A group of water utilities is tendering for dry workshop benches that strip and rebuild household water meters. The benches need an electric three-jaw gripper that picks up round parts and centres them, because the workshops have no compressed air. With the other benches that can use it, plan on 3,000 a year. Every line of the tender gets checked, and the utilities' own fitters must be able to change worn parts with hand tools.

It needs 12 mm of stroke on diameter, 130 N at each jaw on fingers 30 mm long, a payload of 1.9 kg, and 120 mm/s on diameter when moving free. If the power fails it mustn't drop the part, and someone must be able to open it by hand. The bench has to know whether a part was caught. Play at a jaw: 0.25 mm at most. Keep it under 1.4 kg, 150 mm long and inside a 100 mm circle round its axis, cables aside. Supply is 24 V, 36 W running; the controller sits in the cabinet and isn't your job. IP40, 5 to 40 °C.

The bracket exists: the gripper's axis is 32 mm above it, with two bolts 30 mm apart, either M6 right through or M8 into 14 mm of thread from below. Two 5 mm dowels sit 15 mm behind the bolts, also 30 mm apart. The fingers exist too: they fit a jaw face 10h9 wide with a 4H9 cross groove 2 mm deep, midway between two M5 x 10 threads 14 mm apart. Parts and labour have to stay under 300 euros. We're a small precision machine shop, we can't cut gears, and one fitter builds each gripper by hand.

**Design reasoning**

**What a meter part asks of three jaws**

The payload is the easy case. A part of 1.9 kg weighs 18.6 N, and three jaws at 130 N hold 390 N × 0.1 = 39 N on a greasy surface, twice the weight. The hard case is 130 N on 30 mm fingers with the jaws fully open, where the least of each jaw is still guided. Holding without power, opening by hand and having no air decide the drive.

**A wedge instead of a scroll**

A scroll plate, as in a lathe chuck, is short. At a 3 mm lead and a mean radius of 20 mm it needs 390 N × 20 mm × (0.024 + 0.1) = 0.97 N m before guide friction. That calls for a gearbox, which we can't make; a bought one adds cost and play.

I choose a screw on the axis that pulls a wedge cam. Three slanted T-ribs on the cam run in T-slots in the jaws, so one motion drives all three jaws both ways and centres the part.

**Jaws that slide in the housing itself**

Three bought ball guides would run more easily, but they add three units and their mounting faces to a 300 euro gripper. The jaws therefore slide in T-slots cut in the hard-anodised aluminium housing. A steel housing would weigh 0.41 kg × 7.85 / 2.7 = 1.19 kg, and with the 0.5 kg motor alone it would break the mass limit.

With the jaw open, its foot bears at about 13 and 31 mm from the axis. The outer edge carries (130 N × 43 mm + 185 N × 3.3 mm) / 18 mm = 345 N, and the inner shoulder about 160 N. At a friction of 0.1 that costs 50 N, so each rib must pull 180 N inward.

The jaws are C45, hardened and ground, with a foot 17.6 mm wide and 8.5 mm high. The housing slot carries the running play, so the finger face keeps its 10h9 width.

**Forty degrees and a 2 mm lead**

At 40 degrees to the axis, 6 mm of jaw stroke takes 7.15 mm of cam travel. Thrust is 3 × 180 N × tan(40° + 5.7°) = 553 N; I design for 560 N.

- At 50 degrees, thrust rises to about 790 N and torque to 0.71 N m.
- At 30 degrees, the cam travels 10.4 mm and the motor must turn at over 3,100 rpm.

The screw is Tr 12 x 2 with one start. Torque is 560 N × 5.5 mm × tan(3.3° + 5.9°) = 0.50 N m, or about 0.52 with bearing drag. It locks itself down to a friction of 0.056, below the 0.07 to 0.1 I expect from MoS2 grease. Tr 12 x 3 would turn more slowly, but it locks only above 0.088 and needs 0.58 N m.

At least five turns of thread stay engaged. On 33 mm² a turn, the flank pressure is 560 / 163 = 3.4 MPa.

**Keeping the thrust out of the motor**

A 42 mm stepper with 0.8 N m of holding torque fits behind the housing. I count on 70% of that while turning, 0.56 N m, so no gearbox is needed. A small brushless motor would need one to reach this torque.

The stepper's own bearings aren't made for 560 N. The screw gets a fixed double-row angular contact bearing, 3001-2Z, which takes thrust both ways. Its static rating of 3.75 kN is 4.4 times the 850 N of a stall. A lock nut holds its inner ring, and a guide ring clamps its outer ring and centres the motor.

A 2 mm cross pin in the motor shaft drives a 2.3 mm slot in the screw's tail. It passes torque and lets the shaft float. If only one end of the pin drives, at a mean radius of 3.9 mm, the shaft sees about 0.56 N m / 3.9 mm = 144 N sideways at a full grip. That's more than such motors are usually rated for. It acts only near standstill, but the drive can't be released like this: it needs a floating cross-slotted disc that loads both ends of the pin, or a motor whose maker allows that force. The motor's front bearing is to be tested as well.

**Knowing that a part was caught**

A 200-line code wheel on the rear shaft gives 800 counts a turn. One turn changes the diameter by 3.36 mm, so a count is 0.004 mm. The controller compares where the jaws stop with where they stop empty. Motor current sets the force. Homing runs the cam 0.6 mm past its closed position onto the housing.

The shaft's rear end has a screwdriver slot, reached through a 6 mm hole in the encoder cover. Backing off a full grip takes about 560 N × 5.5 mm × tan 2.6° = 0.14 N m, or about 0.18 with bearing drag and the motor's detent.

**Making 3,000 a year in a machine shop**

- Housing, cam, screw and guide ring are turned. Their slots and arms are milled, and so are the jaws.
- Cam and screw are stainless 420, hardened. The screw is nickel-plated, so the thread doesn't run bare steel on the same steel.
- End plate, motor plate and cable clamp are flat and laser-cut, which needs no press tool. The holes in the two plates have clearance; turned seats centre the bearing and the motor.
- Encoder cover (PC), cable bush and connector sleeve (both TPE) are moulded, since 3,000 a year carries simple moulds.
- Motor, bearing, lock nut, code wheel, connectors and screws are bought. The motor's supplier also reams the cross hole, slots the shaft and taps the rear cap, so a spare must be ordered to our drawing.

**Two cables, one plug**

Motor and encoder cables leave on the same side and end in one 12-way plug, six contacts each. Neither crosses a moving joint. The motor's cable is anchored in its own outlet. The encoder's 4.7 mm jacket is squeezed to 3.9 mm between two ribs and the clamp, behind a soft bush.

**Building it, and taking it apart**

The jaws go in first and wait 10 mm out against a setting ring. The cam drops in from the front; its ribs find flared slot mouths and draw the jaws in together. This is the one step that needs practice. The end plate closes the front.

The bearing and lock nut go on the screw, which is wound into the cam from behind, and the guide ring clamps it. The motor, complete with encoder and plate, follows with four M4 screws. Service runs the other way. The bearing is pressed onto the screw, so the two are changed as one unit.

**Check against the brief**

The model doesn't yet have the jaw-slot covers that this list calls for.

- Stroke 12 mm: met, with 0.5 mm more a jaw at each end.
- 130 N a jaw on 30 mm fingers: to be tested. At the open end the sums give 0.52 against 0.56 N m, and that margin of 7% rests on a friction of 0.1 and on the 70% I count on from the motor. At a friction of 0.15, with spent grease, the grip falls to an estimated 90 N, so regreasing belongs in the manual.
- Payload 1.9 kg: met at a friction of 0.1, with a factor of 2.1, for a part held near its centre of mass. Fast moves of the gripper use up that factor, and a falling meter can injure a fitter. The manual therefore caps acceleration at 0.45 m/s² while a part is held, working stops included, and the bench's controller must be set to that before first use. Lifting the full 1.9 kg, a factor of 2 leaves no more: 39 N / (2 × 1.9 kg) − 9.81 m/s² = 0.45 m/s². The cap costs cycle time. Below 2 × 18.6 N / (3 × 0.1) = 124 N a jaw the factor is under 2 even at rest, so regreasing has to come before that. An emergency stop must stay quick; whether the part holds through it is to be tested.
- 120 mm/s: needs 2,150 rpm. Stepper torque falls toward that speed, so to be tested.
- Hold without power: met above a friction of 0.056. If vibration lowers it to 0.05, about 0.01 N m comes back to the motor, which its detent should hold; to be tested.
- Opening by hand: met by calculation with good grease, at about 0.18 N m; spent grease takes more.
- Part detection: resolution is ample; to be tested with the controller.
- Play 0.25 mm: 0.20 at nominal sizes. With every tolerance at its limit it can exceed 0.25, so it's to be measured on each gripper, and the tolerances of ribs, guides and thread must be tightened before release until the play stays within 0.25 even then.
- Mass 1.4 kg: met, 1.27 kg.
- Length 150 mm: met, 135.5 mm. Circle 100 mm: met, 85 mm with the jaws at their outer stop.
- 24 V, 36 W: to be tested. At 0.52 N m, 36 W allows at most 18 mm/s a jaw even without losses, so the last stretch onto the part must be slow.
- IP40: missed at the front, where the jaw slots are open. Motor and encoder are closed to it, as the 5 mm shaft end leaves a gap of only 0.5 mm in the cover's 6 mm hole, and about 0.9 mm at its screwdriver slot; to be tested. Before the design is released, each slot needs a cover that moves with its jaw and leaves no gap of 1 mm; whether three of them find room between the closed jaws has to be worked out, and so does a fixing that leaves the finger faces free and can be fitted after the cam and end plate, which come in from the front.
- 5 to 40 °C: to be tested.
- Bracket: met, with the axis 32 mm up, two 6.8 mm through holes 30 mm apart, tapped M8 for 14 mm from below, and a 5H9 dowel hole and slot 15 mm behind them.
- Finger faces: met, 9.99 mm wide for 10h9, with a 4H9 groove 2 mm deep midway between two M5 x 10 threads 14 mm apart.
- Change of worn parts with hand tools: met for the jaws, the cam, the housing with its slots, the screw with its bearing, and the motor complete with encoder, cables and plug; the jaws, cam and housing also need the setting ring. A bearing alone needs a press or puller.
- 300 euros: not costed. Sliding jaws, no gearbox, flat laser-cut plates and a bought motor serve it, but suppliers' prices and the hours of machining and fitting have to be added up first.

design.py (build123d, millimetres) builds the pieces and their assembly, and ends with product, the parts list, where each made piece names the folder of its shop programs. Its other words: bodies: what moves as one, the first standing still; joins: how the copies of a body hold; joints: a tree, each at 0 in the pose drawn; stops: copies that meet at the end of a range; loops: pins that close a linkage; couples: gears, screws, belts and cables; cables: drawn only; order: each copy with the way it comes from, and how far; show: about six seconds of the product at work; stands: false if it is held, hung or bolted down; mounted: what a wall, door or bench holds; along: threaded on before the wire is fixed; yearly: how many are made in a year; spec: the ratings, loads, sizes and flows of such a product; lead: screwed in along its way; aside: pushed off its place meanwhile; drives: what moves each axis; tools: tool points with their payload; tolerances: datums, sizes and fits that matter, by piece. Part 1 of 2:

FILE: design.py
"""Electric three-jaw centric gripper, 12 mm stroke.

A stepper turns a self-locking slide screw, which runs in a fixed bearing of its own. The screw moves a wedge cam
along the axis, and the cam's three slanted T-ribs move the jaws. In the gripper's own frame z runs along the axis
toward the jaws, z = 0 is the nose face, jaw 1 points along +y and the cables leave toward -x. The jaws are drawn closed.
"""
from math import cos, hypot, radians, sin, tan

from build123d import *


# ---- Drive
STROKE = 6  # each jaw, 35 to 41 at its outer end
WEDGE = 40  # degrees from the axis
SCREW_D, LEAD = 12, 2  # Tr 12 x 2, one start: at a lead angle of 3.3 degrees it locks itself down to a friction of 0.056
FLANKS, SCREW_MAJOR_D, NUT_MINOR_D = 30, 11.9, 10
SCREW_GROOVE, NUT_GROOVE = (9.5, 0.67), (12.5, 0.6)  # root diameter and root width: 0.07 of end play
CAM_TRAVEL = STROKE / tan(radians(WEDGE))
OVERTRAVEL = 0.6  # of the cam, for homing: 0.5 of a jaw at each end
JAW_ANGLES = (0, 120, 240)
EDGE = 0.4  # broken edges and lead-ins
PITCH = {2: 0.4, 3: 0.5, 4: 0.7, 5: 0.8, 8: 1.25, 12: 1}  # ISO threads: coarse, and M12 fine
DRILL_POINT = 140
H9 = 0.03  # the band over the nominal size, from 3 to 6

# ---- Jaw; its finger face is 10h9 wide, with a groove 4H9 and two M5 x 10
FINGER_FACE_W, JAW_PROUD = 10, 3
JAW_W = FINGER_FACE_W - 0.01  # h9
JAW_IN, JAW_OUT = 11, 35
JAW_MID = (JAW_IN + JAW_OUT) / 2
GROOVE_W, GROOVE_DEPTH = 4 + H9 / 2, 2
FINGER_THREAD, FINGER_PITCH, FINGER_DEPTH = 5, 14, 10
FINGER_HOLES = [(0, JAW_MID + side * FINGER_PITCH / 2) for side in (-1, 1)]
FOOT_W, FOOT_TOP, FOOT_SOLE = 17.6, -5.7, -14.2
FOOT_IN = 7  # the foot runs on under the end plate
ROOT_R = 0.5
HOOK_FACE, HOOK_LIP, HOOK_FLOOR = -1.3, 1.2, 4.2  # slanted planes of the T-slot, along their normal
HOOK_W, HOOK_MOUTH = 10, 5
FLARE, FLARE_END = 15, 12  # lead-in for the cam's rib: degrees a side, and where it ends down the slope

# ---- Body
BLOCK, CORNER_D, BODY_L = 64, 78.5, 57
NOSE_D, NOSE_L, FACE_D, BEVEL = 63, 15.7, 56, 30
BEVEL_L = (NOSE_D - FACE_D) / 2 * tan(radians(BEVEL))
CONE_END = NOSE_L + (CORNER_D - NOSE_D) / 2 * tan(radians(BEVEL))
GUIDE_PLAY = 0.08  # 0.055 once anodised; the jaw keeps its standard width, so the slot has the play
SLOT_W, TEE_W = FINGER_FACE_W + GUIDE_PLAY, 18
TEE_TOP, TEE_FLOOR = FOOT_TOP + GUIDE_PLAY / 2, FOOT_SOLE - GUIDE_PLAY / 2
LIP_CHAMFER = 0.8  # clears the jaw's root radius and the steps where its ground faces end
RECESS_D = 35.4
BORE_D = 20  # guides the cam's stem
ARM_POCKET_R = 19  # room for the cam's arms
HEAD_ROOM_D, HEAD_ROOM_DEPTH = 51, 8  # for the guide ring and the motor screws' heads
MOUNT_PITCH, MOUNT_Z = 30, -30  # M6 bolts pass; M8 bolts enter from the underside
MOUNT_THREAD, MOUNT_DEPTH, MOUNT_D = 8, 14, 6.8
PIN_D, PIN_DEPTH, PIN_SLOT_L, PIN_Z = 5, 4, 7, -45  # 5H9 hole and slot for ISO 2338 dowels

# ---- End plate
END_PLATE_D, END_PLATE_T = 34.8, 2  # 35, less room for the laser's scatter
NOTCH_W, NOTCH_IN, NOTCH_R = 10.8, 9.7, 0.3  # 10.4 wide, and room for the laser's scatter
END_SCREW_R = 13
END_SCREW_L, END_TAP_DEPTH = 6, 4.8
END_SCREWS = [(-END_SCREW_R * sin(radians(a + 60)), END_SCREW_R * cos(radians(a + 60))) for a in JAW_ANGLES]
END_HOLE_D, END_SINK_D = 3.5, 6.3

# ---- Wedge cam
CAM_TOP = -END_PLATE_T - OVERTRAVEL - CAM_TRAVEL
CAM_HEAD_D, CAM_HEAD_END, CAM_END = 38, -21.5, -37
ARM_POCKET_FLOOR = CAM_HEAD_END - OVERTRAVEL  # the cam's rear stop
CAM_HUB_D, CAM_ROOT_R = 17, 4.2
CAM_STEM_D = BORE_D - 0.06
RIB_PLAY, SIDE_PLAY = 0.05, 0.4  # backlash at a jaw is 0.2: rib 0.065, thread 0.06, guide 0.045, bearing and drive pin 0.03
RIB_W, WEB_W = HOOK_W - SIDE_PLAY, HOOK_MOUTH - SIDE_PLAY
RIB_TOP, RIB_UNDER = HOOK_FLOOR - RIB_PLAY / 2, HOOK_LIP + RIB_PLAY / 2
CAM_GROOVE_W = 2.8
CAM_FACET = RIB_UNDER - CAM_GROOVE_W
NUT_END, NUT_RELIEF_END, NUT_DRILL_END, NUT_RELIEF_D = -19, -15, -14, 12.8
STEM_RELIEF_D, STEM_RELIEF_W = 19.2, 2

# ---- Fixed bearing. It takes the screw's thrust both ways: 560 N in a grip and 850 N at a stall, against a C0 of 3.75 kN
BEARING_BORE, BEARING_D, BEARING_W, INNER_RING_D = 12, 28, 12, 17  # 3001, double-row angular contact
BEARING_FRONT = -40
BEARING_REAR = BEARING_FRONT - BEARING_W
LAND_D, LAND_RELIEF = 24.5, 1  # body and guide ring bear on the outer ring only
LOCK_NUT_D, LOCK_NUT_L, LOCK_NUT_SLOT = 22, 4, (2, 3)  # KM 1, M12 x 1

# ---- Slide screw. Its sizes run from the collar's face, on the bearing
SCREW_L, SCREW_CHAMFER, TAIL_L, TAIL_CHAMFER = 24, 1.3, 16.5, 0.7
COLLAR_D, COLLAR_L = 15, 1.5
SCREW_RELIEF_D, SCREW_RELIEF_L, SCREW_ROOT_R = 9.3, 3, 1
JOURNAL_D, JOURNAL_L = BEARING_BORE + 0.005, 10  # k5
RELIEF_W, JOURNAL_RELIEF_D, TAIL_RELIEF_D = 1.5, 11.4, 10.5
SHAFT_ROOM_D, SHAFT_ROOM_L = 5.5, 8.5  # the motor's shaft floats in it
DRIVE_PIN_D, DRIVE_PIN_L, DRIVE_PIN_LEAD = 2, 10, 0.35
DRIVE_PIN_Z = BEARING_REAR - LOCK_NUT_L / 2  # the pin passes torque only; the lock nut shuts it in
DRIVE_SLOT_W, DRIVE_SLOT_DEPTH = DRIVE_PIN_D + 0.3, 4.5  # the motor's shaft floats across the slot too
SCREW_PHASE = 3  # where the screw's groove begins; the nut's lies half a pitch beside it
NUT_PHASE = BEARING_FRONT + SCREW_PHASE - LEAD / 2

# ---- Guide ring. It sits on the bearing's outer ring, clamps it into the body, and centres the motor
RING_FLANGE_D, RING_FLANGE_T, RING_BOSS_D = 46, 4, 31
RING_GAP = 0.4  # to the body and to the motor's face
RING_FRONT = -BODY_L + HEAD_ROOM_DEPTH - RING_GAP
RING_SCREWS = [(19 * x, 19 * y) for x, y in ((1, 0), (0, 1), (-1, 0), (0, -1))]
RING_SCREW_L, RING_TAP_DEPTH, PILOT_SEAT_L = 10, 6.5, 2

# ---- Motor plate
PLATE, PLATE_CORNER_D, PLATE_T, PLATE_CORNER_R = 61, 73, 2, 2
PLATE_BORE_D = RING_BOSS_D + 1
PLATE_SCREWS = [(sx * 26.5, sy * 14) for sx in (1, -1) for sy in (1, -1)]
PLATE_SCREW_L, PLATE_TAP_DEPTH, PLATE_HOLE_D = 9, 8.5, 4.8  # M4 x 10, less its washer
MOTOR_FACE = -BODY_L - PLATE_T
RING_L = RING_FRONT - MOTOR_FACE - RING_GAP

# ---- Motor, bought whole; its face is NEMA 17: four M3 on a 31 square, pilot 22 x 2, shaft 5
FRAME, BELL_CORNER_D, STACK_CORNER_D = 42, 52.8, 49.2
FRONT_L, STACK_L, CAP_L = 8.5, 42, 12.5
STACK_FRONT = MOTOR_FACE - FRONT_L
STACK_REAR = STACK_FRONT - STACK_L
CAP_REAR = STACK_REAR - CAP_L
BELL_CORNER_R, STACK_CORNER_R, CAP_CHAMFER = 0.6, 4, 0.7
MOTOR_PITCH, PILOT_D, PILOT_H, PILOT_PLAY = 31, 22, 2, 0.03
PILOT_RECESS_D, PILOT_RECESS_DEPTH = 14, 1
MOTOR_HOLES = [(sx * MOTOR_PITCH / 2, sy * MOTOR_PITCH / 2) for sx, sy in ((1, 1), (-1, 1), (-1, -1), (1, -1))]
M3_CLEAR, MOTOR_SCREW_L, MOTOR_TAP_DEPTH, TIE_HEAD_D, TIE_HEAD_DEPTH = 3.4, 6, 4.8, 6.5, 3
ROTOR_D, ROTOR_L, AIR_GAP = 25, 40, 0.05
SHAFT_D, SHAFT_FRONT, SHAFT_REAR, SHAFT_CHAMFER = 5, -50, -132, 0.3
OVERRIDE_W, OVERRIDE_DEPTH = 1, 1.5
OUTLET_BOX, OUTLET_BOOT_D, OUTLET_BOOT_L = (5, 14, 8), 7, 7
MOTOR_OUTLET = STACK_REAR - OUTLET_BOX[2] / 2 - 0.5

# ---- Encoder
COVER_NEAR, COVER_H, COVER_L, COVER_R, COVER_EDGE_R = 15, 27, 10.5, 2.5, 0.6
COVER_WALL, COVER_ROOT_R, OVERRIDE_HOLE_D = 1.2, 0.4, 6
DRAFT, NOTCH_DRAFT = 1, 3
COVER_SCREWS = [(11.8, 10.2), (-17.6, -10.2), (-17.6, 10.2)]
COVER_BOSS_D, COVER_WELL_D, COVER_SEAT_T, M2_CLEAR, M2_L, M2_TAP_DEPTH = 6.4, 4.3, 1.2, 2.3, 4, 3.6
BOARD_T, BOARD_X, BOARD_H, BOARD_HOLE_D = 1, (-14, 13.1), 23.2, 7
BOARD_SCREWS = [(-11.2, 8.6), (-11.2, -8.6), (7.5, 1.5)]
BOARD_PAD_D, BOARD_PAD_H, BOARD_NOTCH, BOARD_R = 4.6, 0.5, (7.8, 6.1), 1
BOARD_Z = CAP_REAR - BOARD_PAD_H
CAP_HOLES = [(x, y, -BOARD_PAD_H) for x, y in BOARD_SCREWS] + [(x, y, 0) for x, y in COVER_SCREWS]
WHEEL_D, WHEEL_T, WHEEL_HUB_D, WHEEL_L, TRACK_R = 23.2, 0.4, 10, 3.2, 10.8  # 200 lines, read in quadrature: 800 counts a turn
WHEEL_SCREW_AT, WHEEL_SCREW_L = 1.8, 3
WHEEL_Z = BOARD_Z - BOARD_T - 3.6  # 1.9 over the sensor
SOCKET_MOUTH, SOCKET, SOCKET_ROOM = -12.9, (4.25, 8, 2.9), (3, 7, 2)  # JST SH, six ways
BOARD_PLUG_L, BOARD_PLUG_W, BOARD_PLUG_GRIP = 2, 9, 0.04  # its grip flange and friction lock
BOARD_PLUG_Z = BOARD_Z - BOARD_T - SOCKET[2] / 2
GUARD_X, GUARD_W, GUARD_TOP = -14, 10, -5.2  # a rib that keeps the cores off the code wheel

# ---- The cover's spout and its cable clamp
SPOUT_END, SPOUT_W, OUTLET_WALL = -37, 18.4, 1.6
CLAMP_L, CLAMP_T, CLAMP_X, CLAMP_PITCH = 15.4, 2, -29, 11.6
CLAMP_SCREWS = [(CLAMP_X, side * CLAMP_PITCH / 2) for side in (1, -1)]
GRIP_RIB_T, GRIP_RIB_PITCH, GRIP_GAP = 1.1, 2.8, 3.9  # two ribs squeeze the jacket against the clamp, by a sixth
JACKET_END, CORE_D = -26, 0.8  # 15 of free core lie in the 11 between jacket and plug

# ---- Cables, bush, plug and sleeve
CABLE_D = 4.7
BUSH_BORE = CABLE_D - 0.4  # closes round the jacket and guards it against kinks
BUSH_R, BUSH_FLANGE_R, BUSH_FLANGE_T, BUSH_GROOVE = 3.2, 4.2, 1, 1.9
BUSH_TAIL_D, BUSH_TAIL_L = 6.2, 4
ENCODER_OUTLET = CAP_REAR - BUSH_R
SLEEVE_W, SLEEVE_R, SLEEVE_WALL, SLEEVE_DRAFT = 19.4, 2.4, 0.8, 0.6
SLEEVE_BOX_L, SLEEVE_NECK_AT, SLEEVE_L, SLEEVE_BLEND = 32, 51, 65, 2.5
NECK_W, NECK_H, NECK_R = 7.6, 11, 3.4
SLEEVE_AT = (133.5, -44.5, SLEEVE_W / 2)
PLUG_W, PLUG_H, PLUG_L, PLUG_AT, PLUG_PITCH = 14.7, 17.7, 15, 15, 2.5  # two rows of six

AXIS_Z = BLOCK / 2
UP = (Align.CENTER, Align.CENTER, Align.MIN)
DOWN = (Align.CENTER, Align.CENTER, Align.MAX)
# The slanted faces of hook 1: z is their normal, y runs down the slope, outward.
SLOPE = Plane(origin=(0, 0, 0), x_dir=(1, 0, 0), z_dir=(0, cos(radians(WEDGE)), sin(radians(WEDGE))))


def turned(*profile):
    """A solid of revolution about z from (radius, z) corners."""
    with BuildPart() as solid:
        with BuildSketch(Plane.XZ):
            Polygon(*profile, align=None)
        revolve(axis=Axis.Z)
    return solid.part


def point_length(d):
    return d / 2 / tan(radians(DRILL_POINT / 2))


def drill_depth(thread, depth):
    """Depth of the tap drill at full diameter: a pitch and a half past the thread, and a little more."""
    return round(depth + 1.5 * PITCH[thread] + 0.1, 1)


def tapped_hole(thread, depth):
    """A blind tapped hole from z = 0 down, with its chamfer and the drill's point."""
    r, core, deep = thread / 2, (thread - PITCH[thread]) / 2, drill_depth(thread, depth)
    return turned((0, 0), (r + 0.2, 0), (r, -0.2), (r, -depth), (core, -depth), (core, -deep),
                  (0, -deep - point_length(2 * core)))


def thread_grooves(groove, open_d, first, last):
    """Single turns of the slide screw's or its nut's groove; the first begins on +x at z = first."""
    root_d, root_w = groove
    mouth = root_w + abs(open_d - root_d) * tan(radians(FLANKS / 2))
    with BuildPart() as turn:
        with BuildLine() as path:
            Helix(LEAD, LEAD, root_d / 2)
        with BuildSketch(Plane.XZ):
            Polygon((root_d / 2, -root_w / 2), (open_d / 2, -mouth / 2), (open_d / 2, mouth / 2), (root_d / 2, root_w / 2), align=None)
        sweep(path=path.line, is_frenet=True)
    return [Pos(0, 0, first + k * LEAD) * turn.part for k in range(round((last - first) / LEAD) + 1)]


def clipped_square(side, corner_d, radius=0):
    """A square whose corners lie on a circle."""
    with BuildSketch() as outline:
        Rectangle(side, side)
        Circle(corner_d / 2, mode=Mode.INTERSECT)
        if radius:
            fillet(outline.vertices(), radius)
    return outline.sketch


def bush_outline(radius, flat=BUSH_R):
    """The D of a cable bush or its notch: round below, flat on top, with flanks that open for draft."""
    lean = radians(NOTCH_DRAFT)
    x, y = radius * cos(lean), -radius * sin(lean)
    top = x + (flat - y) * tan(lean)
    with BuildSketch() as outline:
        with BuildLine():
            ThreePointArc((-x, y), (0, -radius), (x, y))
            Polyline((x, y), (top, flat), (-top, flat), (-x, y))
        make_face()
    return outline.sketch


def outlet_notch(start=SPOUT_END - 1):
    """The notch for the cable bush in the end wall of the cover's spout."""
    return extrude(Plane.YZ.offset(start) * Pos(0, -BUSH_R) * bush_outline(BUSH_R), SPOUT_END + 2 * OUTLET_WALL - start)


def make_body():
    end_hole, ring_hole, plate_hole = tapped_hole(3, END_TAP_DEPTH), tapped_hole(3, RING_TAP_DEPTH), tapped_hole(4, PLATE_TAP_DEPTH)
    rear, seat, relief = -BODY_L, -BODY_L + HEAD_ROOM_DEPTH, BEARING_FRONT + LAND_RELIEF
    lip, reach = SLOT_W / 2, NOSE_D / 2 + 1
    with BuildPart() as body:
        with BuildSketch(Plane.XZ):  # nose, block, bearing seat and bore
            Polygon((RECESS_D / 2, 0), (FACE_D / 2, 0), (NOSE_D / 2, -BEVEL_L), (NOSE_D / 2, -NOSE_L),
                    (CORNER_D / 2, -CONE_END), (CORNER_D / 2, rear), (HEAD_ROOM_D / 2, rear), (HEAD_ROOM_D / 2, seat),
                    (BEARING_D / 2 + EDGE, seat), (BEARING_D / 2, seat + EDGE), (BEARING_D / 2, BEARING_FRONT),
                    (LAND_D / 2, BEARING_FRONT), (LAND_D / 2, relief), (BORE_D / 2 + EDGE, relief), (BORE_D / 2, relief + EDGE),
                    (BORE_D / 2, -END_PLATE_T - EDGE), (BORE_D / 2 + EDGE, -END_PLATE_T), (RECESS_D / 2, -END_PLATE_T), align=None)
        revolve(axis=Axis.Z)
        Box(BLOCK, BLOCK, BODY_L, align=DOWN, mode=Mode.INTERSECT)
        for angle in JAW_ANGLES:  # T-slots, and under them the pockets for the cam's arms
            with BuildSketch(Plane.XZ.rotated((0, 0, angle))):
                half = [(lip, 1), (lip, TEE_TOP + LIP_CHAMFER), (lip + LIP_CHAMFER, TEE_TOP), (TEE_W / 2, TEE_TOP),
                        (TEE_W / 2, TEE_FLOOR)]
                Polygon(*half, *[(-x, z) for x, z in reversed(half)], align=None)
            extrude(amount=reach, dir=(-sin(radians(angle)), cos(radians(angle)), 0), mode=Mode.SUBTRACT)
            with BuildSketch(Plane.XY.offset(ARM_POCKET_FLOOR).rotated((0, 0, angle))):
                SlotCenterPoint((0, ARM_POCKET_R / 2), (0, ARM_POCKET_R), SLOT_W)
            extrude(amount=TEE_FLOOR - ARM_POCKET_FLOOR, mode=Mode.SUBTRACT)
        with Locations(*[(x, y, -END_PLATE_T) for x, y in END_SCREWS]):
            add(end_hole, mode=Mode.SUBTRACT)
        with Locations(*[Location((x, y, rear), (180, 0, 0)) for x, y in PLATE_SCREWS]):
            add(plate_hole, mode=Mode.SUBTRACT)
        with Locations(*[Location((x, y, seat), (180, 0, 0)) for x, y in RING_SCREWS]):
            add(ring_hole, mode=Mode.SUBTRACT)
        underside = Plane.XZ.offset(BLOCK / 2)
        with Locations(underside):  # mounting holes and dowel hole
            with Locations((MOUNT_PITCH / 2, MOUNT_Z), (-MOUNT_PITCH / 2, MOUNT_Z)):
                CounterBoreHole(MOUNT_D / 2, MOUNT_THREAD / 2, MOUNT_DEPTH, BLOCK)
                CounterSinkHole(MOUNT_D / 2, MOUNT_THREAD / 2 + 0.2, MOUNT_DEPTH, 90)
            with Locations((MOUNT_PITCH / 2, PIN_Z)):
                Hole(PIN_D / 2, PIN_DEPTH)
        with BuildSketch(underside):  # dowel slot
            with Locations((-MOUNT_PITCH / 2, PIN_Z)):
                SlotOverall(PIN_SLOT_L, PIN_D)
        extrude(amount=-PIN_DEPTH, mode=Mode.SUBTRACT)
    return body.part


def make_jaw():
    finger_hole = tapped_hole(FINGER_THREAD, FINGER_DEPTH)
    with BuildPart() as jaw:
        with BuildSketch(Plane.XZ.offset(-JAW_OUT)) as section:  # the T
            half = [(JAW_W / 2, JAW_PROUD), (JAW_W / 2, FOOT_TOP), (FOOT_W / 2, FOOT_TOP), (FOOT_W / 2, FOOT_SOLE)]
            Polygon(*half, *[(-x, z) for x, z in reversed(half)], align=None)
            chamfer([v for v in section.vertices() if abs(v.X) > JAW_W / 2 + 1], EDGE)
            fillet([v for v in section.vertices() if abs(v.X) < JAW_W / 2 + 1 and v.Y < 0], ROOT_R)
        extrude(amount=JAW_OUT - FOOT_IN, dir=(0, -1, 0))
        with BuildSketch(Plane.XY.offset(FOOT_TOP)):  # the step that passes under the end plate, and the neck's lead-ins
            half = [(JAW_W / 2 - EDGE, JAW_IN), (JAW_W, JAW_IN + JAW_W / 2 + EDGE), (JAW_W, 0)]
            Polygon(*[(-x, y) for x, y in half], *reversed(half), align=None)
        extrude(amount=JAW_PROUD - FOOT_TOP, dir=(0, 0, 1), mode=Mode.SUBTRACT)
        with BuildSketch(Plane.YZ):  # the foot's lead-in
            Polygon((FOOT_IN, FOOT_TOP - EDGE), (FOOT_IN + EDGE, FOOT_TOP), (FOOT_IN, FOOT_TOP), align=None)
        extrude(amount=FOOT_W / 2, both=True, mode=Mode.SUBTRACT)
        with Locations((0, JAW_MID, JAW_PROUD)):
            Box(FOOT_W, GROOVE_W, GROOVE_DEPTH, align=DOWN, mode=Mode.SUBTRACT)
        with Locations(*[(x, y, JAW_PROUD) for x, y in FINGER_HOLES]):
            add(finger_hole, mode=Mode.SUBTRACT)
        split(bisect_by=SLOPE.offset(HOOK_FACE), keep=Keep.TOP)  # slanted face and T-slot
        for width, start in ((HOOK_MOUTH, HOOK_FACE), (HOOK_W, HOOK_LIP)):
            with BuildSketch(SLOPE.offset(start)):
                half = [(width / 2 + FLARE_END * tan(radians(FLARE)), 0), (width / 2, FLARE_END), (width / 2, JAW_OUT)]
                Polygon(*half, *[(-x, y) for x, y in reversed(half)], align=None)
            extrude(amount=HOOK_FLOOR - start, mode=Mode.SUBTRACT)
    return jaw.part


def cam_nut():
    """The threaded sleeve inside the cam."""
    r, minor = NUT_RELIEF_D / 2 + 1, NUT_MINOR_D / 2
    grooves = thread_grooves(NUT_GROOVE, NUT_MINOR_D - 0.2, NUT_PHASE, NUT_END)
    with BuildPart() as nut:
        with BuildSketch(Plane.XZ):
            Polygon((minor, NUT_END), (r, NUT_END), (r, CAM_END), (NUT_RELIEF_D / 2, CAM_END),
                    (minor, CAM_END + NUT_RELIEF_D / 2 - minor), align=None)
        revolve(axis=Axis.Z)
        for groove in grooves:
            add(groove, mode=Mode.SUBTRACT)
    return nut.part


def make_wedge_cam():
    r, minor, nut = CAM_STEM_D / 2, NUT_MINOR_D / 2, cam_nut()
    with BuildPart() as cam:
        with BuildSketch(Plane.XY.offset(CAM_HEAD_END)) as star:  # hub and three arms
            Circle(CAM_HUB_D / 2)
            for angle in JAW_ANGLES:
                Rectangle(RIB_W, CAM_HEAD_D, rotation=angle, align=(Align.CENTER, Align.MIN))
            Circle(CAM_HEAD_D / 2, mode=Mode.INTERSECT)
            fillet([v for v in star.vertices() if hypot(v.X, v.Y) < r], CAM_ROOT_R)
        extrude(amount=CAM_TOP - CAM_HEAD_END)
        for angle in JAW_ANGLES:  # each rib's back, and the two grooves under it
            slope = SLOPE.rotated((0, 0, angle))
            split(bisect_by=slope.offset(RIB_TOP), keep=Keep.BOTTOM)
            with BuildSketch(slope.offset(CAM_FACET)):
                Rectangle(CAM_HEAD_D, 2 * CAM_HEAD_D)
                Rectangle(WEB_W, 2 * CAM_HEAD_D, mode=Mode.SUBTRACT)
            extrude(amount=CAM_GROOVE_W, mode=Mode.SUBTRACT)
        with BuildSketch(Plane.XZ):  # stem, with a relief for the grinding wheel
            Polygon((0, CAM_HEAD_END), (STEM_RELIEF_D / 2, CAM_HEAD_END), (STEM_RELIEF_D / 2, CAM_HEAD_END - STEM_RELIEF_W),
                    (r, CAM_HEAD_END - STEM_RELIEF_W), (r, CAM_END + EDGE), (r - EDGE, CAM_END), (0, CAM_END), align=None)
        revolve(axis=Axis.Z)
        with BuildSketch(Plane.XZ):  # room for the thread, and its relief
            Polygon((0, CAM_END), (NUT_RELIEF_D / 2, CAM_END), (NUT_RELIEF_D / 2, NUT_RELIEF_END), (minor, NUT_RELIEF_END),
                    (minor, NUT_DRILL_END), (0, NUT_DRILL_END + point_length(NUT_MINOR_D)), align=None)
        revolve(axis=Axis.Z, mode=Mode.SUBTRACT)
        add(nut)
    return cam.part


def make_slide_screw():
    """z = 0 is the collar's face, on the bearing. The tail is threaded M12 x 1 for the lock nut."""
    r, neck, collar, journal, tail = SCREW_MAJOR_D / 2, SCREW_RELIEF_D / 2, COLLAR_D / 2, JOURNAL_D / 2, BEARING_BORE / 2
    start, room, room_end = COLLAR_L + SCREW_RELIEF_L, SHAFT_ROOM_D / 2, SHAFT_ROOM_L - TAIL_L
    grooves = thread_grooves(SCREW_GROOVE, SCREW_D + 0.1, SCREW_PHASE, SCREW_L)
    with BuildPart() as spindle:
        with BuildSketch(Plane.XZ):
            Polygon((0, start), (r, start), (r, SCREW_L - SCREW_CHAMFER), (r - SCREW_CHAMFER, SCREW_L), (0, SCREW_L), align=None)
        revolve(axis=Axis.Z)
        for groove in grooves:
            add(groove, mode=Mode.SUBTRACT)
    with BuildPart() as screw:
        with BuildSketch(Plane.XZ) as profile:  # tail, journal, collar and neck
            Polygon((room + EDGE, -TAIL_L), (tail - TAIL_CHAMFER, -TAIL_L), (tail, TAIL_CHAMFER - TAIL_L), (tail, -JOURNAL_L - RELIEF_W),
                    (TAIL_RELIEF_D / 2, -JOURNAL_L - RELIEF_W), (TAIL_RELIEF_D / 2, -JOURNAL_L), (journal - EDGE, -JOURNAL_L),
                    (journal, EDGE - JOURNAL_L), (journal, -RELIEF_W), (JOURNAL_RELIEF_D / 2, -RELIEF_W), (JOURNAL_RELIEF_D / 2, 0),
                    (collar, 0), (collar, COLLAR_L), (neck, COLLAR_L), (neck, start), (0, start),
                    (0, room_end + point_length(SHAFT_ROOM_D)), (room, room_end), (room, EDGE - TAIL_L), align=None)
            fillet([v for v in profile.vertices() if hypot(v.X - neck, v.Y - COLLAR_L) < 0.001], SCREW_ROOT_R)
        revolve(axis=Axis.Z)
        with BuildSketch(Plane.YZ):  # the drive pin's slot
            half = [(DRIVE_SLOT_W / 2 + EDGE, -TAIL_L), (DRIVE_SLOT_W / 2, EDGE - TAIL_L), (DRIVE_SLOT_W / 2, DRIVE_SLOT_DEPTH - TAIL_L)]
            Polygon(*half, *[(-y, z) for y, z in reversed(half)], align=None)
        extrude(amount=collar, both=True, mode=Mode.SUBTRACT)
        add(spindle.part)
    return screw.part


def make_guide_ring():
    """z = 0 is the flange's front; it takes the bearing there, and the motor's pilot at the other end."""
    flange, boss, seat, land, pilot = RING_FLANGE_D / 2, RING_BOSS_D / 2, BEARING_D / 2, LAND_D / 2, PILOT_D / 2
    shoulder, step = BEARING_REAR - RING_FRONT, PILOT_SEAT_L - RING_L
    with BuildPart() as ring:
        with BuildSketch(Plane.XZ):
            Polygon((seat + EDGE, 0), (flange - EDGE, 0), (flange, -EDGE), (flange, -RING_FLANGE_T), (boss, -RING_FLANGE_T),
                    (boss, EDGE - RING_L), (boss - EDGE, -RING_L), (pilot + EDGE, -RING_L), (pilot, EDGE - RING_L), (pilot, step),
                    (land, step), (land, shoulder), (seat, shoulder), (seat, -EDGE), align=None)
        revolve(axis=Axis.Z)
        with Locations(*RING_SCREWS):
            Hole(M3_CLEAR / 2)
    return ring.part


def make_end_plate():
    with BuildPart() as plate:
        with BuildSketch() as outline:
            Circle(END_PLATE_D / 2)
            with PolarLocations(NOTCH_IN, len(JAW_ANGLES), start_angle=90):
                RectangleRounded(END_PLATE_D, NOTCH_W, NOTCH_R, align=(Align.MIN, Align.CENTER), mode=Mode.SUBTRACT)
        extrude(outline.sketch, amount=END_PLATE_T, dir=(0, 0, -1))
        with Locations(*END_SCREWS):
            CounterSinkHole(END_HOLE_D / 2, END_SINK_D / 2, counter_sink_angle=90)
    return plate.part


def make_motor_plate():
    outline = clipped_square(PLATE, PLATE_CORNER_D, PLATE_CORNER_R)
    with BuildPart() as plate:
        extrude(outline, amount=PLATE_T, dir=(0, 0, 1))
        Hole(PLATE_BORE_D / 2)
        with Locations(*MOTOR_HOLES):
            Hole(M3_CLEAR / 2)
        with Locations(*PLATE_SCREWS):
            Hole(PLATE_HOLE_D / 2)
    return plate.part


def cover_outline(inset=0, end_inset=0):
    """The cover on the rear cap, and its spout."""
    with BuildSketch() as outline:
        with Locations((COVER_NEAR - inset, 0)):
            RectangleRounded(COVER_NEAR + FRAME / 2 - 2 * inset, COVER_H - 2 * inset, COVER_R - inset, align=(Align.MAX, Align.CENTER))
        RectangleRounded(-SPOUT_END - end_inset, SPOUT_W - 2 * inset, COVER_R - inset, align=(Align.MAX, Align.CENTER))
        if not inset:
            fillet([v for v in outline.vertices() if hypot(v.X + FRAME / 2, abs(v.Y) - SPOUT_W / 2) < 0.001], 1)
    return outline.sketch


def cover_room():
    """The hollow of the encoder cover, round its screw wells and ribs."""
    inside, wells, roof = cover_outline(COVER_WALL, OUTLET_WALL), COVER_SCREWS + CLAMP_SCREWS, COVER_WALL - COVER_L
    ribs = [(GUARD_X, GUARD_W, GUARD_TOP), *[(CLAMP_X + side * GRIP_RIB_PITCH / 2, CLAMP_PITCH, -GRIP_GAP) for side in (1, -1)]]
    with BuildPart() as room:
        with BuildSketch() as rim:
            add(inside)
            with Locations(*wells):
                Circle(COVER_BOSS_D / 2, mode=Mode.SUBTRACT)
            fillet([v for v in rim.vertices() if any(hypot(v.X - x, v.Y - y) < COVER_BOSS_D / 2 + 0.001 for x, y in wells)], 0.6)
        extrude(rim.sketch, amount=-roof, dir=(0, 0, -1), taper=DRAFT)
        fillet(room.faces().sort_by(Axis.Z)[0].edges(), COVER_ROOT_R)
        for x, width, top in ribs:
            with BuildSketch(Plane.XY.offset(roof)):
                with Locations((x, 0)):
                    Rectangle(GRIP_RIB_T, width)
            extrude(amount=top - roof, taper=DRAFT / 2, mode=Mode.SUBTRACT)
    return room.part


def make_encoder_cover():
    """z = 0 is the rim, on the rear cap and the cable clamp."""
    outline, room, notch = cover_outline(), cover_room(), outlet_notch()
    well = COVER_L - COVER_SEAT_T
    with BuildPart() as cover:
        extrude(outline, amount=COVER_L, dir=(0, 0, -1), taper=DRAFT)
        fillet(cover.edges().group_by(Axis.Z)[0], COVER_EDGE_R)
        add(room, mode=Mode.SUBTRACT)
        add(notch, mode=Mode.SUBTRACT)
        Hole(OVERRIDE_HOLE_D / 2)
        with Locations(*[(x, y, -COVER_SEAT_T) for x, y in COVER_SCREWS + CLAMP_SCREWS]):
            Cone(COVER_WELL_D / 2 + well * tan(radians(DRAFT)), COVER_WELL_D / 2, well, align=DOWN, mode=Mode.SUBTRACT)
            Hole(M2_CLEAR / 2)
    return cover.part


def make_cable_clamp():
    """Shuts the cover's spout; two M2 draw it onto the cable."""
    with BuildPart() as clamp:
        with BuildSketch():
            RectangleRounded(CLAMP_L, SPOUT_W, COVER_R)
        extrude(amount=CLAMP_T)
        with GridLocations(0, CLAMP_PITCH, 1, 2):
            Hole(1)
    return clamp.part


def board_corners():
    """The board's outline as it lies with its parts up; its y is the gripper's -y."""
    (x0, x1), y, (nx, ny) = BOARD_X, BOARD_H / 2, BOARD_NOTCH
    return [(x0, -y), (nx, -y), (nx, -ny), (x1, -ny), (x1, y), (x0, y)]


def make_encoder_board():
    with BuildPart() as board:
        with BuildSketch() as outline:
            Polygon(*board_corners(), align=None)
            fillet(outline.vertices(), BOARD_R)
        extrude(amount=BOARD_T)
        Hole(BOARD_HOLE_D / 2)
        with Locations(*[(x, -y) for x, y in BOARD_SCREWS]):
            Hole(1.1)
    return board.part


def make_cable_bush():
    """The cable runs along x; x = 0 is the outside of the wall, and the flat lies toward +z."""
    waist, flange = bush_outline(BUSH_R), bush_outline(BUSH_FLANGE_R)
    with BuildPart() as bush:
        for outline, start, length in ((flange, -BUSH_FLANGE_T, BUSH_FLANGE_T), (waist, 0, BUSH_GROOVE),
                                       (flange, BUSH_GROOVE, BUSH_FLANGE_T)):
            extrude(Plane.YZ.offset(start) * outline, amount=length, dir=(1, 0, 0))
        with Locations(Plane.YZ.offset(-BUSH_FLANGE_T)):
            Cone(BUSH_TAIL_D / 2 - BUSH_TAIL_L * tan(radians(DRAFT)), BUSH_TAIL_D / 2, BUSH_TAIL_L, align=DOWN)
            Hole(BUSH_BORE / 2)
    return bush.part


def sleeve_body(inset=0):
    """The connector sleeve's skin, or with an inset the room inside it: a box, a blended taper and a neck."""
    lean = 2 * tan(radians(SLEEVE_DRAFT))
    box = SLEEVE_W - lean * SLEEVE_BOX_L
    neck = SLEEVE_L - SLEEVE_NECK_AT
    rows = [(0, SLEEVE_W, SLEEVE_W, SLEEVE_R), (SLEEVE_BOX_L, box, box, SLEEVE_R),
            (SLEEVE_NECK_AT, NECK_W + lean * neck, NECK_H + lean * neck, NECK_R), (SLEEVE_L, NECK_W, NECK_H, NECK_R)]

    def between(a, b, z):
        return [p + (q - p) * (z - a[0]) / (b[0] - a[0]) for p, q in zip(a, b)]

    def section(z, w, h, r):
        return Plane.XY.offset(z) * RectangleRounded(w - 2 * inset, h - 2 * inset, r - inset, mode=Mode.PRIVATE)

    lengths, start = [], rows[0]
    for before, knee, after in zip(rows, rows[1:], rows[2:]):
        a, b = between(before, knee, knee[0] - SLEEVE_BLEND), between(knee, after, knee[0] + SLEEVE_BLEND)
        lengths += [[start, a], [a, [(p + 2 * k + q) / 4 for p, k, q in zip(a, knee, b)], b]]
        start = b
    lengths = [[section(*row) for row in length] for length in lengths + [[start, rows[-1]]]]
    with BuildPart() as body:
        for sections in lengths:
            loft(sections)
    return body.part


def make_connector_sleeve():
    """z = 0 is the mouth."""
    skin, room = sleeve_body(), sleeve_body(SLEEVE_WALL)
    with BuildPart() as sleeve:
        add(skin)
        add(room, mode=Mode.SUBTRACT)
    return sleeve.part


# ---- Bought units

def make_front_bell():
    """z = 0 is the motor's face."""
    outline, hole = clipped_square(FRAME, BELL_CORNER_D, BELL_CORNER_R), tapped_hole(3, MOTOR_TAP_DEPTH)
    with BuildPart() as bell:
        extrude(outline, amount=FRONT_L, dir=(0, 0, -1))
        Cylinder((PILOT_D - PILOT_PLAY) / 2, PILOT_H, align=UP)
        chamfer(bell.edges().group_by(Axis.Z)[-1], 0.2)
        with Locations((0, 0, PILOT_H)):
            CounterBoreHole(SHAFT_D / 2 + AIR_GAP, PILOT_RECESS_D / 2, PILOT_RECESS_DEPTH)
        with Locations(*MOTOR_HOLES):
            add(hole, mode=Mode.SUBTRACT)
    return bell.part


def make_stator_stack():
    outline = clipped_square(FRAME, STACK_CORNER_D, STACK_CORNER_R)
    with BuildPart() as stack:
        extrude(outline, amount=STACK_L, dir=(0, 0, 1))
        Hole(ROTOR_D / 2 + AIR_GAP)
    return stack.part


def make_rear_cap():
    """z = 0 is the rear face, which the motor's maker taps for the encoder."""
    outline, corner = clipped_square(FRAME, BELL_CORNER_D, BELL_CORNER_R), BELL_CORNER_D / 2
    bevel = turned((corner - CAP_CHAMFER, 0), (corner + CAP_CHAMFER, 0), (corner + CAP_CHAMFER, 2 * CAP_CHAMFER))
    hole = tapped_hole(2, M2_TAP_DEPTH)
    tie_head = screw(3, 1, [(1.5, 0), (3, 0), (3, 1.3), (2.5, 2), (1.6, 2.4)], recess=(3, 1.4))
    with BuildPart() as cap:
        extrude(outline, amount=CAP_L, dir=(0, 0, 1))
        add(bevel, mode=Mode.SUBTRACT)
        Hole(SHAFT_D / 2 + AIR_GAP)
        with Locations(*BOARD_SCREWS):  # pads for the board
            Cylinder(BOARD_PAD_D / 2, BOARD_PAD_H, align=DOWN)
        with Locations(*[Location((x, y, z), (180, 0, 0)) for x, y, z in CAP_HOLES]):
            add(hole, mode=Mode.SUBTRACT)
        with Locations(*[Location((x, y, TIE_HEAD_DEPTH), (180, 0, 0)) for x, y in MOTOR_HOLES]):  # the tie screws' heads
            Cylinder(TIE_HEAD_D / 2, TIE_HEAD_DEPTH, align=UP, mode=Mode.SUBTRACT)
            add(tie_head)
    return cap.part


def make_motor_outlet():
    """The motor's own cable anchorage and boot; x = 0 lies on the rear cap."""
    with BuildPart() as outlet:
        Box(*OUTLET_BOX, align=(Align.MAX, Align.CENTER, Align.CENTER))
        fillet(outlet.edges().filter_by(Axis.X), 1.5)
        with Locations(Plane.YZ.offset(-OUTLET_BOX[0])):
            Cone(OUTLET_BOOT_D / 2 - 0.4, OUTLET_BOOT_D / 2, OUTLET_BOOT_L, align=DOWN)
            Hole(CABLE_D / 2)
    return outlet.part


def make_rotor():
    return ring(ROTOR_D, SHAFT_D, ROTOR_L)


def make_motor_shaft():
    """z = 0 is the motor's face. The motor's maker reams the cross hole and slots the rear end."""
    with BuildPart() as shaft:
        with Locations((0, 0, SHAFT_REAR - MOTOR_FACE)):
            Cylinder(SHAFT_D / 2, SHAFT_FRONT - SHAFT_REAR, align=UP)
            chamfer(shaft.edges().filter_by(GeomType.CIRCLE), SHAFT_CHAMFER)
            Box(OVERRIDE_W, 2 * SHAFT_D, OVERRIDE_DEPTH, align=UP, mode=Mode.SUBTRACT)  # manual override, for a screwdriver
        with Locations(Plane.YZ * Pos(0, DRIVE_PIN_Z - MOTOR_FACE)):
            Hole(DRIVE_PIN_D / 2)
    return shaft.part


def make_drive_pin():
    """ISO 8734; z = 0 is the end that goes in first."""
    with BuildPart() as pin:
        with Locations((0, 0, DRIVE_PIN_LEAD)):
            Cylinder(DRIVE_PIN_D / 2, DRIVE_PIN_L - DRIVE_PIN_LEAD, align=UP)
        fillet(pin.edges().sort_by(Axis.Z)[-1], 0.08 * DRIVE_PIN_D)
        Cone(DRIVE_PIN_D / 2 - DRIVE_PIN_LEAD * tan(radians(15)), DRIVE_PIN_D / 2, DRIVE_PIN_LEAD, align=UP)
    return pin.part


def ring(outer, inner, height, edge=0):
    with BuildPart() as part:
        Cylinder(outer / 2, height, align=UP)
        if edge:
            chamfer(part.edges().filter_by(GeomType.CIRCLE), edge)
        Hole(inner / 2)
    return part.part


def make_bearing_inner_ring():
    return ring(INNER_RING_D, BEARING_BORE, BEARING_W)


def make_bearing_outer_ring():
    return ring(BEARING_D, INNER_RING_D, BEARING_W, 0.3)


def make_lock_nut():
    """z = 0 bears on the inner ring."""
    r, bore, face = LOCK_NUT_D / 2, BEARING_BORE / 2, INNER_RING_D / 2 - 0.1
    with BuildPart() as nut:
        with BuildSketch(Plane.XZ):
            Polygon((bore, 0), (face, 0), (r, (face - r) * tan(radians(30))), (r, -LOCK_NUT_L), (bore, -LOCK_NUT_L), align=None)
        revolve(axis=Axis.Z)
        with PolarLocations(r, 4):
            Box(2 * LOCK_NUT_SLOT[0], LOCK_NUT_SLOT[1], LOCK_NUT_L, align=DOWN, mode=Mode.SUBTRACT)
    return nut.part


def make_code_wheel():
    with BuildPart() as wheel:
        Cylinder(WHEEL_D / 2, WHEEL_T, align=DOWN)
        Cylinder(WHEEL_HUB_D / 2, WHEEL_L, align=DOWN)
        Hole(SHAFT_D / 2)
        with Locations(Plane.YZ * Pos(0, -WHEEL_SCREW_AT)):  # M2 for its set screw
            Cylinder(1, WHEEL_HUB_D, align=UP, mode=Mode.SUBTRACT)
    return wheel.part


def make_board_socket():
    """x = 0 is the mouth, z = 0 the board."""
    with BuildPart() as socket:
        Box(*SOCKET, align=(Align.MIN, Align.CENTER, Align.MIN))
        with Locations((0, 0, SOCKET[2] / 2)):
            Box(*SOCKET_ROOM, align=(Align.MIN, Align.CENTER, Align.CENTER), mode=Mode.SUBTRACT)
    return socket.part


def make_board_plug():
    with BuildPart() as plug:
        Box(SOCKET_ROOM[0], SOCKET_ROOM[1] + BOARD_PLUG_GRIP, SOCKET_ROOM[2], align=(Align.MIN, Align.CENTER, Align.CENTER))
        Box(BOARD_PLUG_L, BOARD_PLUG_W, SOCKET[2] - 0.1, align=(Align.MAX, Align.CENTER, Align.CENTER))
    return plug.part


def make_plug():
    """z = 0 is the mating face: twelve contact cavities, and along one side the latch between two keying ribs."""
    latch = PLUG_H - PLUG_W
    with BuildPart() as plug:
        with BuildSketch():
            RectangleRounded(PLUG_H, PLUG_H, SLEEVE_R - SLEEVE_WALL)
            with Locations((PLUG_H / 2, 4), (PLUG_H / 2, -4)):
                Rectangle(2 * latch, 2, mode=Mode.SUBTRACT)
        extrude(amount=PLUG_L)
        with Locations((-latch / 2, 0)):
            with GridLocations(2 * PLUG_PITCH, PLUG_PITCH, 2, 6):
                Box(1.6, 1.4, 6, align=UP, mode=Mode.SUBTRACT)
    return plug.part


def screw(d, length, head, recess=None, socket=None):
    """A screw from its head's outline; recess: a cross (span, depth); socket: a hexagon (across flats, depth)."""
    top, tip = head[-1][1], 0.12 * d
    blank = turned((0, -length), (d / 2 - tip, -length), (d / 2, tip - length), *head, (0, top))
    with BuildPart() as part:
        add(blank)
        if recess:
            span, depth = recess
            for plane in (Plane.XZ, Plane.YZ):
                with BuildSketch(plane):
                    Polygon((-span / 2, top), (-span / 6, top - depth), (span / 6, top - depth), (span / 2, top), align=None)
                extrude(amount=0.11 * d, both=True, mode=Mode.SUBTRACT)
        if socket:
            with BuildSketch(Plane.XY.offset(top)):
                RegularPolygon(socket[0] / 2, 6, major_radius=False)
            extrude(amount=-socket[1], mode=Mode.SUBTRACT)
    return part.part


def make_end_plate_screw():
    return screw(3, END_SCREW_L, [(1.5, -1.65), (2.75, -0.4), (2.75, 0)], recess=(3.4, 1.5))


def make_plate_screw():
    """JIS B 1188 pan head, with its captive spring washer under it."""
    washer = [(2, 0), (3.5, 0), (3.5, 0.8), (3.1, 0.8), (3.1, 1)]
    return screw(4, PLATE_SCREW_L, [*washer, (3.5, 1), (3.5, 2.2), (3.3, 2.8), (2.8, 3.3), (2.2, 3.6)], recess=(4.2, 2.2))


def cap_screw(length):
    """ISO 4762, M3."""
    return screw(3, length, [(1.5, 0), (2.75, 0), (2.75, 2.7), (2.5, 3)], socket=(2.5, 1.6))


def make_motor_screw():
    return cap_screw(MOTOR_SCREW_L)


def make_ring_screw():
    return cap_screw(RING_SCREW_L)


def make_encoder_screw():
    return screw(2, M2_L, [(1, 0), (2, 0), (2, 0.7), (1.7, 1.3), (1.2, 1.6)], recess=(2, 0.9))


def make_wheel_screw():
    return screw(2, WHEEL_SCREW_L, [(1, 0)], socket=(0.9, 1.1))


# The gripper lies on its mounting face, with its jaws toward -x.
GRIPPER = Plane(origin=(0, 0, AXIS_Z), x_dir=(0, -1, 0), z_dir=(-1, 0, 0)).location
SLEEVE = Plane(origin=SLEEVE_AT, x_dir=(0, 1, 0), z_dir=(1, 0, 0)).location


def at(z, x=0, y=0, turn=0):
    """A place in the gripper's frame, facing the jaws."""
    return GRIPPER * Location((x, y, z), (0, 0, turn))


def flipped(z, x=0, y=0):
    """The same, facing the rear."""
    return GRIPPER * Location((x, y, z), (180, 0, 0))


def spot(x, y, z):
    """A point of the gripper's frame in the product's."""
    return [-z, -x, AXIS_Z + y]

if __name__ == "__main__":
    jaw, end_screw, ring_screw = make_jaw(), make_end_plate_screw(), make_ring_screw()
    plate_screw, motor_screw, encoder_screw = make_plate_screw(), make_motor_screw(), make_encoder_screw()
    assembly = Compound(children=[
        at(0) * make_body(),  # Body-1
        *[at(0, turn=angle) * jaw for angle in JAW_ANGLES],  # Jaw
        at(0) * make_wedge_cam(),  # Wedge cam-1
        at(0) * make_end_plate(),  # End plate-1
        *[at(0, x, y, 30) * end_screw for x, y in END_SCREWS],  # End plate screw
        at(BEARING_FRONT) * make_slide_screw(),  # Slide screw-1
        at(BEARING_REAR) * make_bearing_inner_ring(),  # Bearing inner ring-1
        at(BEARING_REAR) * make_bearing_outer_ring(),  # Bearing outer ring-1
        at(BEARING_REAR) * make_lock_nut(),  # Lock nut-1
        at(RING_FRONT) * make_guide_ring(),  # Guide ring-1
        *[flipped(RING_FRONT - RING_FLANGE_T, x, y) * ring_screw for x, y in RING_SCREWS],  # Ring screw
        at(MOTOR_FACE) * make_motor_plate(),  # Motor plate-1
        *[flipped(MOTOR_FACE, x, y) * plate_screw for x, y in PLATE_SCREWS],  # Plate screw
        *[at(-BODY_L, x, y) * motor_screw for x, y in MOTOR_HOLES],  # Motor screw
        at(MOTOR_FACE) * make_front_bell(),  # Front bell-1
        at(STACK_REAR) * make_stator_stack(),  # Stator stack-1
        at(CAP_REAR) * make_rear_cap(),  # Rear cap-1
        at(MOTOR_OUTLET, -FRAME / 2) * make_motor_outlet(),  # Motor outlet-1
        at(STACK_REAR + (STACK_L - ROTOR_L) / 2) * make_rotor(),  # Rotor-1
        at(MOTOR_FACE) * make_motor_shaft(),  # Motor shaft-1
        at(DRIVE_PIN_Z, -DRIVE_PIN_L / 2) * Rot(0, 90, 0) * make_drive_pin(),  # Drive pin-1
        flipped(BOARD_Z) * make_encoder_board(),  # Encoder board-1
        flipped(BOARD_Z - BOARD_T, SOCKET_MOUTH) * make_board_socket(),  # Board socket-1
        flipped(BOARD_PLUG_Z, SOCKET_MOUTH) * make_board_plug(),  # Board plug-1
        at(WHEEL_Z) * make_code_wheel(),  # Code wheel-1
        at(WHEEL_Z - WHEEL_SCREW_AT, SHAFT_D / 2 + WHEEL_SCREW_L) * Rot(0, 90, 0) * make_wheel_screw(),  # Wheel screw-1
        at(CAP_REAR) * make_encoder_cover(),  # Encoder cover-1
        *[flipped(BOARD_Z - BOARD_T, x, y) * encoder_screw for x, y in BOARD_SCREWS],  # Encoder screw
        *[flipped(CAP_REAR - COVER_SEAT_T, x, y) * encoder_screw for x, y in COVER_SCREWS + CLAMP_SCREWS],  # Encoder screw
        at(CAP_REAR, CLAMP_X) * make_cable_clamp(),  # Cable clamp-1
        at(ENCODER_OUTLET, SPOUT_END) * make_cable_bush(),  # Cable bush-1
        SLEEVE * Pos(0, 0, PLUG_AT) * make_plug(),  # Plug-1
        SLEEVE * make_connector_sleeve(),  # Connector sleeve-1
    ])


def shank(d, start, end):
    return [{"male": True, "d": d, "pitch": PITCH[d], "from": [0, 0, start], "to": [0, 0, end]}]


def tapped(d, x, y, start, end):
    return {"male": False, "d": d, "pitch": PITCH[d], "from": [x, y, start], "to": [x, y, end]}


def each(name, count, first=1):
    return [f"{name}-{k}" for k in range(first, first + count)]


def cable(d, finish, *points):
    return {"d": d, "finish": finish, "through": [["frame", *point] for point in points]}


def at_each_jaw(x, y, z):
    """A point by jaw 1, and the same by the other two."""
    return [[x * cos(radians(a)) - y * sin(radians(a)), x * sin(radians(a)) + y * cos(radians(a)), z] for a in JAW_ANGLES]


def on_hook(x, plane):
    """A point on one of the slanted planes of hook 1, where rib and T-slot overlap."""
    return [x, (plane - HOOK_Z * sin(radians(WEDGE))) / cos(radians(WEDGE)), HOOK_Z]


FRONT, REAR, FAR = [-1, 0, 0], [1, 0, 0], [0, 1, 0]
RADIAL = [[0, sin(radians(a)), cos(radians(a))] for a in JAW_ANGLES]
SLANT = [[cos(radians(WEDGE)), y * sin(radians(WEDGE)), z * sin(radians(WEDGE))] for _, y, z in RADIAL]
HOOK_Z = (CAM_TOP + FOOT_SOLE) / 2
HOOK_R = ((HOOK_LIP + HOOK_FLOOR) / 2 - HOOK_Z * sin(radians(WEDGE))) / cos(radians(WEDGE))
SHOULDER_X, LIP_X = (JAW_W + FOOT_W) / 4, (HOOK_MOUTH + RIB_W) / 4
STEM_MID = (CAM_HEAD_END - STEM_RELIEF_W + CAM_END) / 2
CAM_RANGE = [-OVERTRAVEL, CAM_TRAVEL + OVERTRAVEL]
JAW_RANGE = [travel * tan(radians(WEDGE)) for travel in CAM_RANGE]
MOTOR_RANGE = [travel / LEAD * 360 for travel in CAM_RANGE]
OPEN = CAM_TRAVEL / LEAD * 360
GRIP_FORCE, FINGER_L, PAYLOAD = 130, 30, 1.9
RATED, MOTOR_RPM = 0.56, 2150  # N m; at that speed the diameter changes by 120 mm/s
JAW_WAIT = 10  # how far out the jaws stand when the cam comes in; its ribs catch them anywhere from 9 to 11
STEPPER = "NEMA 17 hybrid stepper motor, 42 x 63, 1.8 degrees, 24 V, 2 A, 0.8 N m holding, two shafts, with cable"
BEARING = "double-row angular contact ball bearing 3001-2Z, 12 x 28 x 12"
NECK_X, NECK_Y, NECK_Z = SLEEVE_AT[0] + SLEEVE_L, SLEEVE_AT[1], SLEEVE_AT[2]
PLUG_BACK = SLEEVE_AT[0] + PLUG_AT + PLUG_L

product = {
    "name": "Electric three-jaw centric gripper",
    "yearly": 3000,
    "pieces": {
        "Body": {"folder": "body", "material": "aluminium 6061-T6", "finish": "anodised aluminium"},
        "Jaw": {"folder": "jaw", "material": "steel C45", "finish": "#6b625e steel"},
        "Wedge cam": {"folder": "wedge_cam", "material": "stainless steel 420", "finish": "stainless steel"},
        "Slide screw": {"folder": "slide_screw", "material": "stainless steel 420", "finish": "nickel"},
        "Guide ring": {"folder": "guide_ring", "material": "aluminium 6061-T6", "finish": "aluminium"},
        "End plate": {"folder": "end_plate", "material": "stainless steel 304", "finish": "stainless steel"},
        "Motor plate": {"folder": "motor_plate", "material": "aluminium 6061-T6", "finish": "anodised aluminium"},
        "Encoder board": {"folder": "encoder_board", "material": "FR4", "finish": "green"},
        "Encoder cover": {"folder": "encoder_cover", "material": "PC", "finish": "#d6d6d2 plastic"},
        "Cable clamp": {"folder": "cable_clamp", "material": "stainless steel 304", "finish": "stainless steel"},
        "Cable bush": {"folder": "cable_bush", "material": "TPE", "finish": "#c8c8c4 plastic"},
        "Connector sleeve": {"folder": "connector_sleeve", "material": "TPE", "finish": "#a0948f plastic"},
        # The motor is one bought unit of 500 g; its windings and bearings are left undrawn
        "Front bell": {"bought": STEPPER, "material": "die-cast aluminium", "finish": "aluminium", "grams": 32,
                       "threads": [tapped(3, x, y, 0, -MOTOR_TAP_DEPTH) for x, y in MOTOR_HOLES]},
        "Stator stack": {"bought": STEPPER, "material": "laminated silicon steel", "finish": "black paint", "grams": 300},
        "Rear cap": {"bought": STEPPER, "material": "die-cast aluminium", "finish": "aluminium", "grams": 45,
                     "threads": [tapped(2, x, y, z, z + M2_TAP_DEPTH) for x, y, z in CAP_HOLES]},
        "Motor outlet": {"bought": STEPPER, "material": "PA6", "finish": "#c8c8c4 plastic", "grams": 0.6},
        "Rotor": {"bought": STEPPER, "material": "laminated steel with neodymium magnets", "finish": "steel", "grams": 110},
        "Motor shaft": {"bought": STEPPER, "material": "stainless steel 303", "finish": "ground steel", "grams": 12.5},
        "Drive pin": {"bought": "hardened dowel pin 2 m6 x 10, steel, ISO 8734", "material": "hardened steel, 60 HRC",
                      "finish": "ground steel", "grams": 0.25},
        "Bearing inner ring": {"bought": BEARING, "material": "bearing steel", "finish": "ground steel", "grams": 8},
        # The outer ring is drawn as one with its balls and shields
        "Bearing outer ring": {"bought": BEARING, "material": "bearing steel", "finish": "ground steel", "grams": 24},
        "Lock nut": {"bought": "DIN 981 bearing lock nut KM 1, M12x1, with thread lock", "material": "steel", "finish": "blackened steel",
                     "grams": 7, "threads": [tapped(BEARING_BORE, 0, 0, 0, -LOCK_NUT_L)]},
        "Code wheel": {"bought": "reflective encoder code wheel, 200 lines, 23.2 mm, with set screw hub for 5 mm",
                       "material": "aluminium", "finish": "chrome", "grams": 1,
                       "threads": [{"male": False, "d": 2, "pitch": PITCH[2], "from": [SHAFT_D / 2, 0, -WHEEL_SCREW_AT],
                                    "to": [WHEEL_HUB_D / 2, 0, -WHEEL_SCREW_AT]}]},
        "Board socket": {"bought": "JST SM06B-SRSS-TB socket, 6 ways, keyed, 1 A", "material": "PA6", "finish": "ivory plastic",
                         "grams": 0.15},
        "Board plug": {"bought": "JST SHR-06V-S-B plug, 6 ways, keyed, 1 A", "material": "PBT", "finish": "white plastic",
                       "grams": 0.1},
        "Plug": {"bought": "crimp connector plug, 12 ways in two rows, keyed, 3 A", "material": "PA6",
                 "finish": "black plastic", "grams": 4},
        "End plate screw": {"bought": "ISO 7046 M3x6 countersunk screw, cross recess, with thread lock",
                            "material": "stainless steel", "finish": "stainless steel", "grams": 0.35,
                            "threads": shank(3, -1.65, -END_SCREW_L)},
        "Plate screw": {"bought": "JIS B 1188 M4x10 pan head screw with captive spring washer", "material": "steel",
                        "finish": "nickel", "grams": 1.8, "threads": shank(4, 0, -PLATE_SCREW_L)},
        "Motor screw": {"bought": "ISO4762 M3x6"},
        "Ring screw": {"bought": "ISO4762 M3x10"},
        "Encoder screw": {"bought": "ISO7045 M2x4"},
        "Wheel screw": {"bought": "ISO4026 M2x3"},
    },
    "bodies": {
        "frame": ["Body-1"],
        "rotor": ["Motor shaft-1", "Rotor-1", "Drive pin-1", "Slide screw-1", "Bearing inner ring-1", "Lock nut-1",
                  "Code wheel-1", "Wheel screw-1"],
        "cam": ["Wedge cam-1"],
        **{f"jaw {k}": [f"Jaw-{k}"] for k in (1, 2, 3)},
    },
    "joins": [
        ["Drive pin-1", "Motor shaft-1", "press"],
        ["Bearing inner ring-1", "Slide screw-1", "press"],
        ["Board socket-1", "Encoder board-1", "solder"],
        ["Board plug-1", "Board socket-1", "press"],  # a friction lock, plugged by hand
        ["Plug-1", "Connector sleeve-1", "press"],  # the soft sleeve is stretched on, and slides back for plugging
    ],
    "joints": [
        {"name": "motor", "type": "hinge", "on": "frame", "moves": "rotor", "at": spot(0, 0, STACK_FRONT - STACK_L / 2),
         "axis": REAR, "range": MOTOR_RANGE},
        {"name": "cam", "type": "slide", "on": "frame", "moves": "cam", "at": spot(0, 0, STEM_MID), "axis": FRONT, "range": CAM_RANGE},
        *[{"name": f"jaw {k}", "type": "slide", "on": "frame", "moves": f"jaw {k}",
           "at": [-(FOOT_TOP + FOOT_SOLE) / 2, JAW_MID * way[1], AXIS_Z + JAW_MID * way[2]], "axis": way, "range": JAW_RANGE}
          for k, way in enumerate(RADIAL, 1)],
    ],
    "couples": [{"follows": "cam", "drive": "motor", "ratio": LEAD / 360, "between": ["Wedge cam-1", "Slide screw-1"]}],
    "loops": [{"between": [f"jaw {k}", "cam"], "type": "slot", "along": slant, "axis": [0, way[2], -way[1]],
               "at": [-HOOK_Z, HOOK_R * way[1], AXIS_Z + HOOK_R * way[2]]} for k, (way, slant) in enumerate(zip(RADIAL, SLANT), 1)],
    "stops": [{"joint": "cam", "at": CAM_RANGE[0], "between": ["Wedge cam-1", "Body-1"]},
              {"joint": "cam", "at": CAM_RANGE[1], "between": ["Wedge cam-1", "End plate-1"]}],
    # Thread, ribs and guides run in lithium grease NLGI 2 with MoS2, at a friction of 0.07 to 0.1. A grip of 130 N on fingers
    # 30 long then takes 450 to 560 N of thrust and 0.34 to 0.52 N m, tilt in the guides and the bearing's drag counted.
    # Rated is 0.7 of the holding torque; peak is the release move, at 150% current. Both fall toward the top speed
    # Without power the screw holds the grip. If shaking brings the friction down to 0.05, 0.008 N m come back to the motor,
    # a third of its detent torque.
    "drives": [{"joint": "motor", "by": ["Stator stack-1", "Rotor-1"], "rated": RATED, "peak": 0.75, "speed": 6 * MOTOR_RPM, "brake": False}],
    # The three jaws share the payload, on fingers that the user makes
    "tools": [{"on": "Jaw-1", "at": spot(0, JAW_MID, JAW_PROUD), "payload_kg": PAYLOAD}],
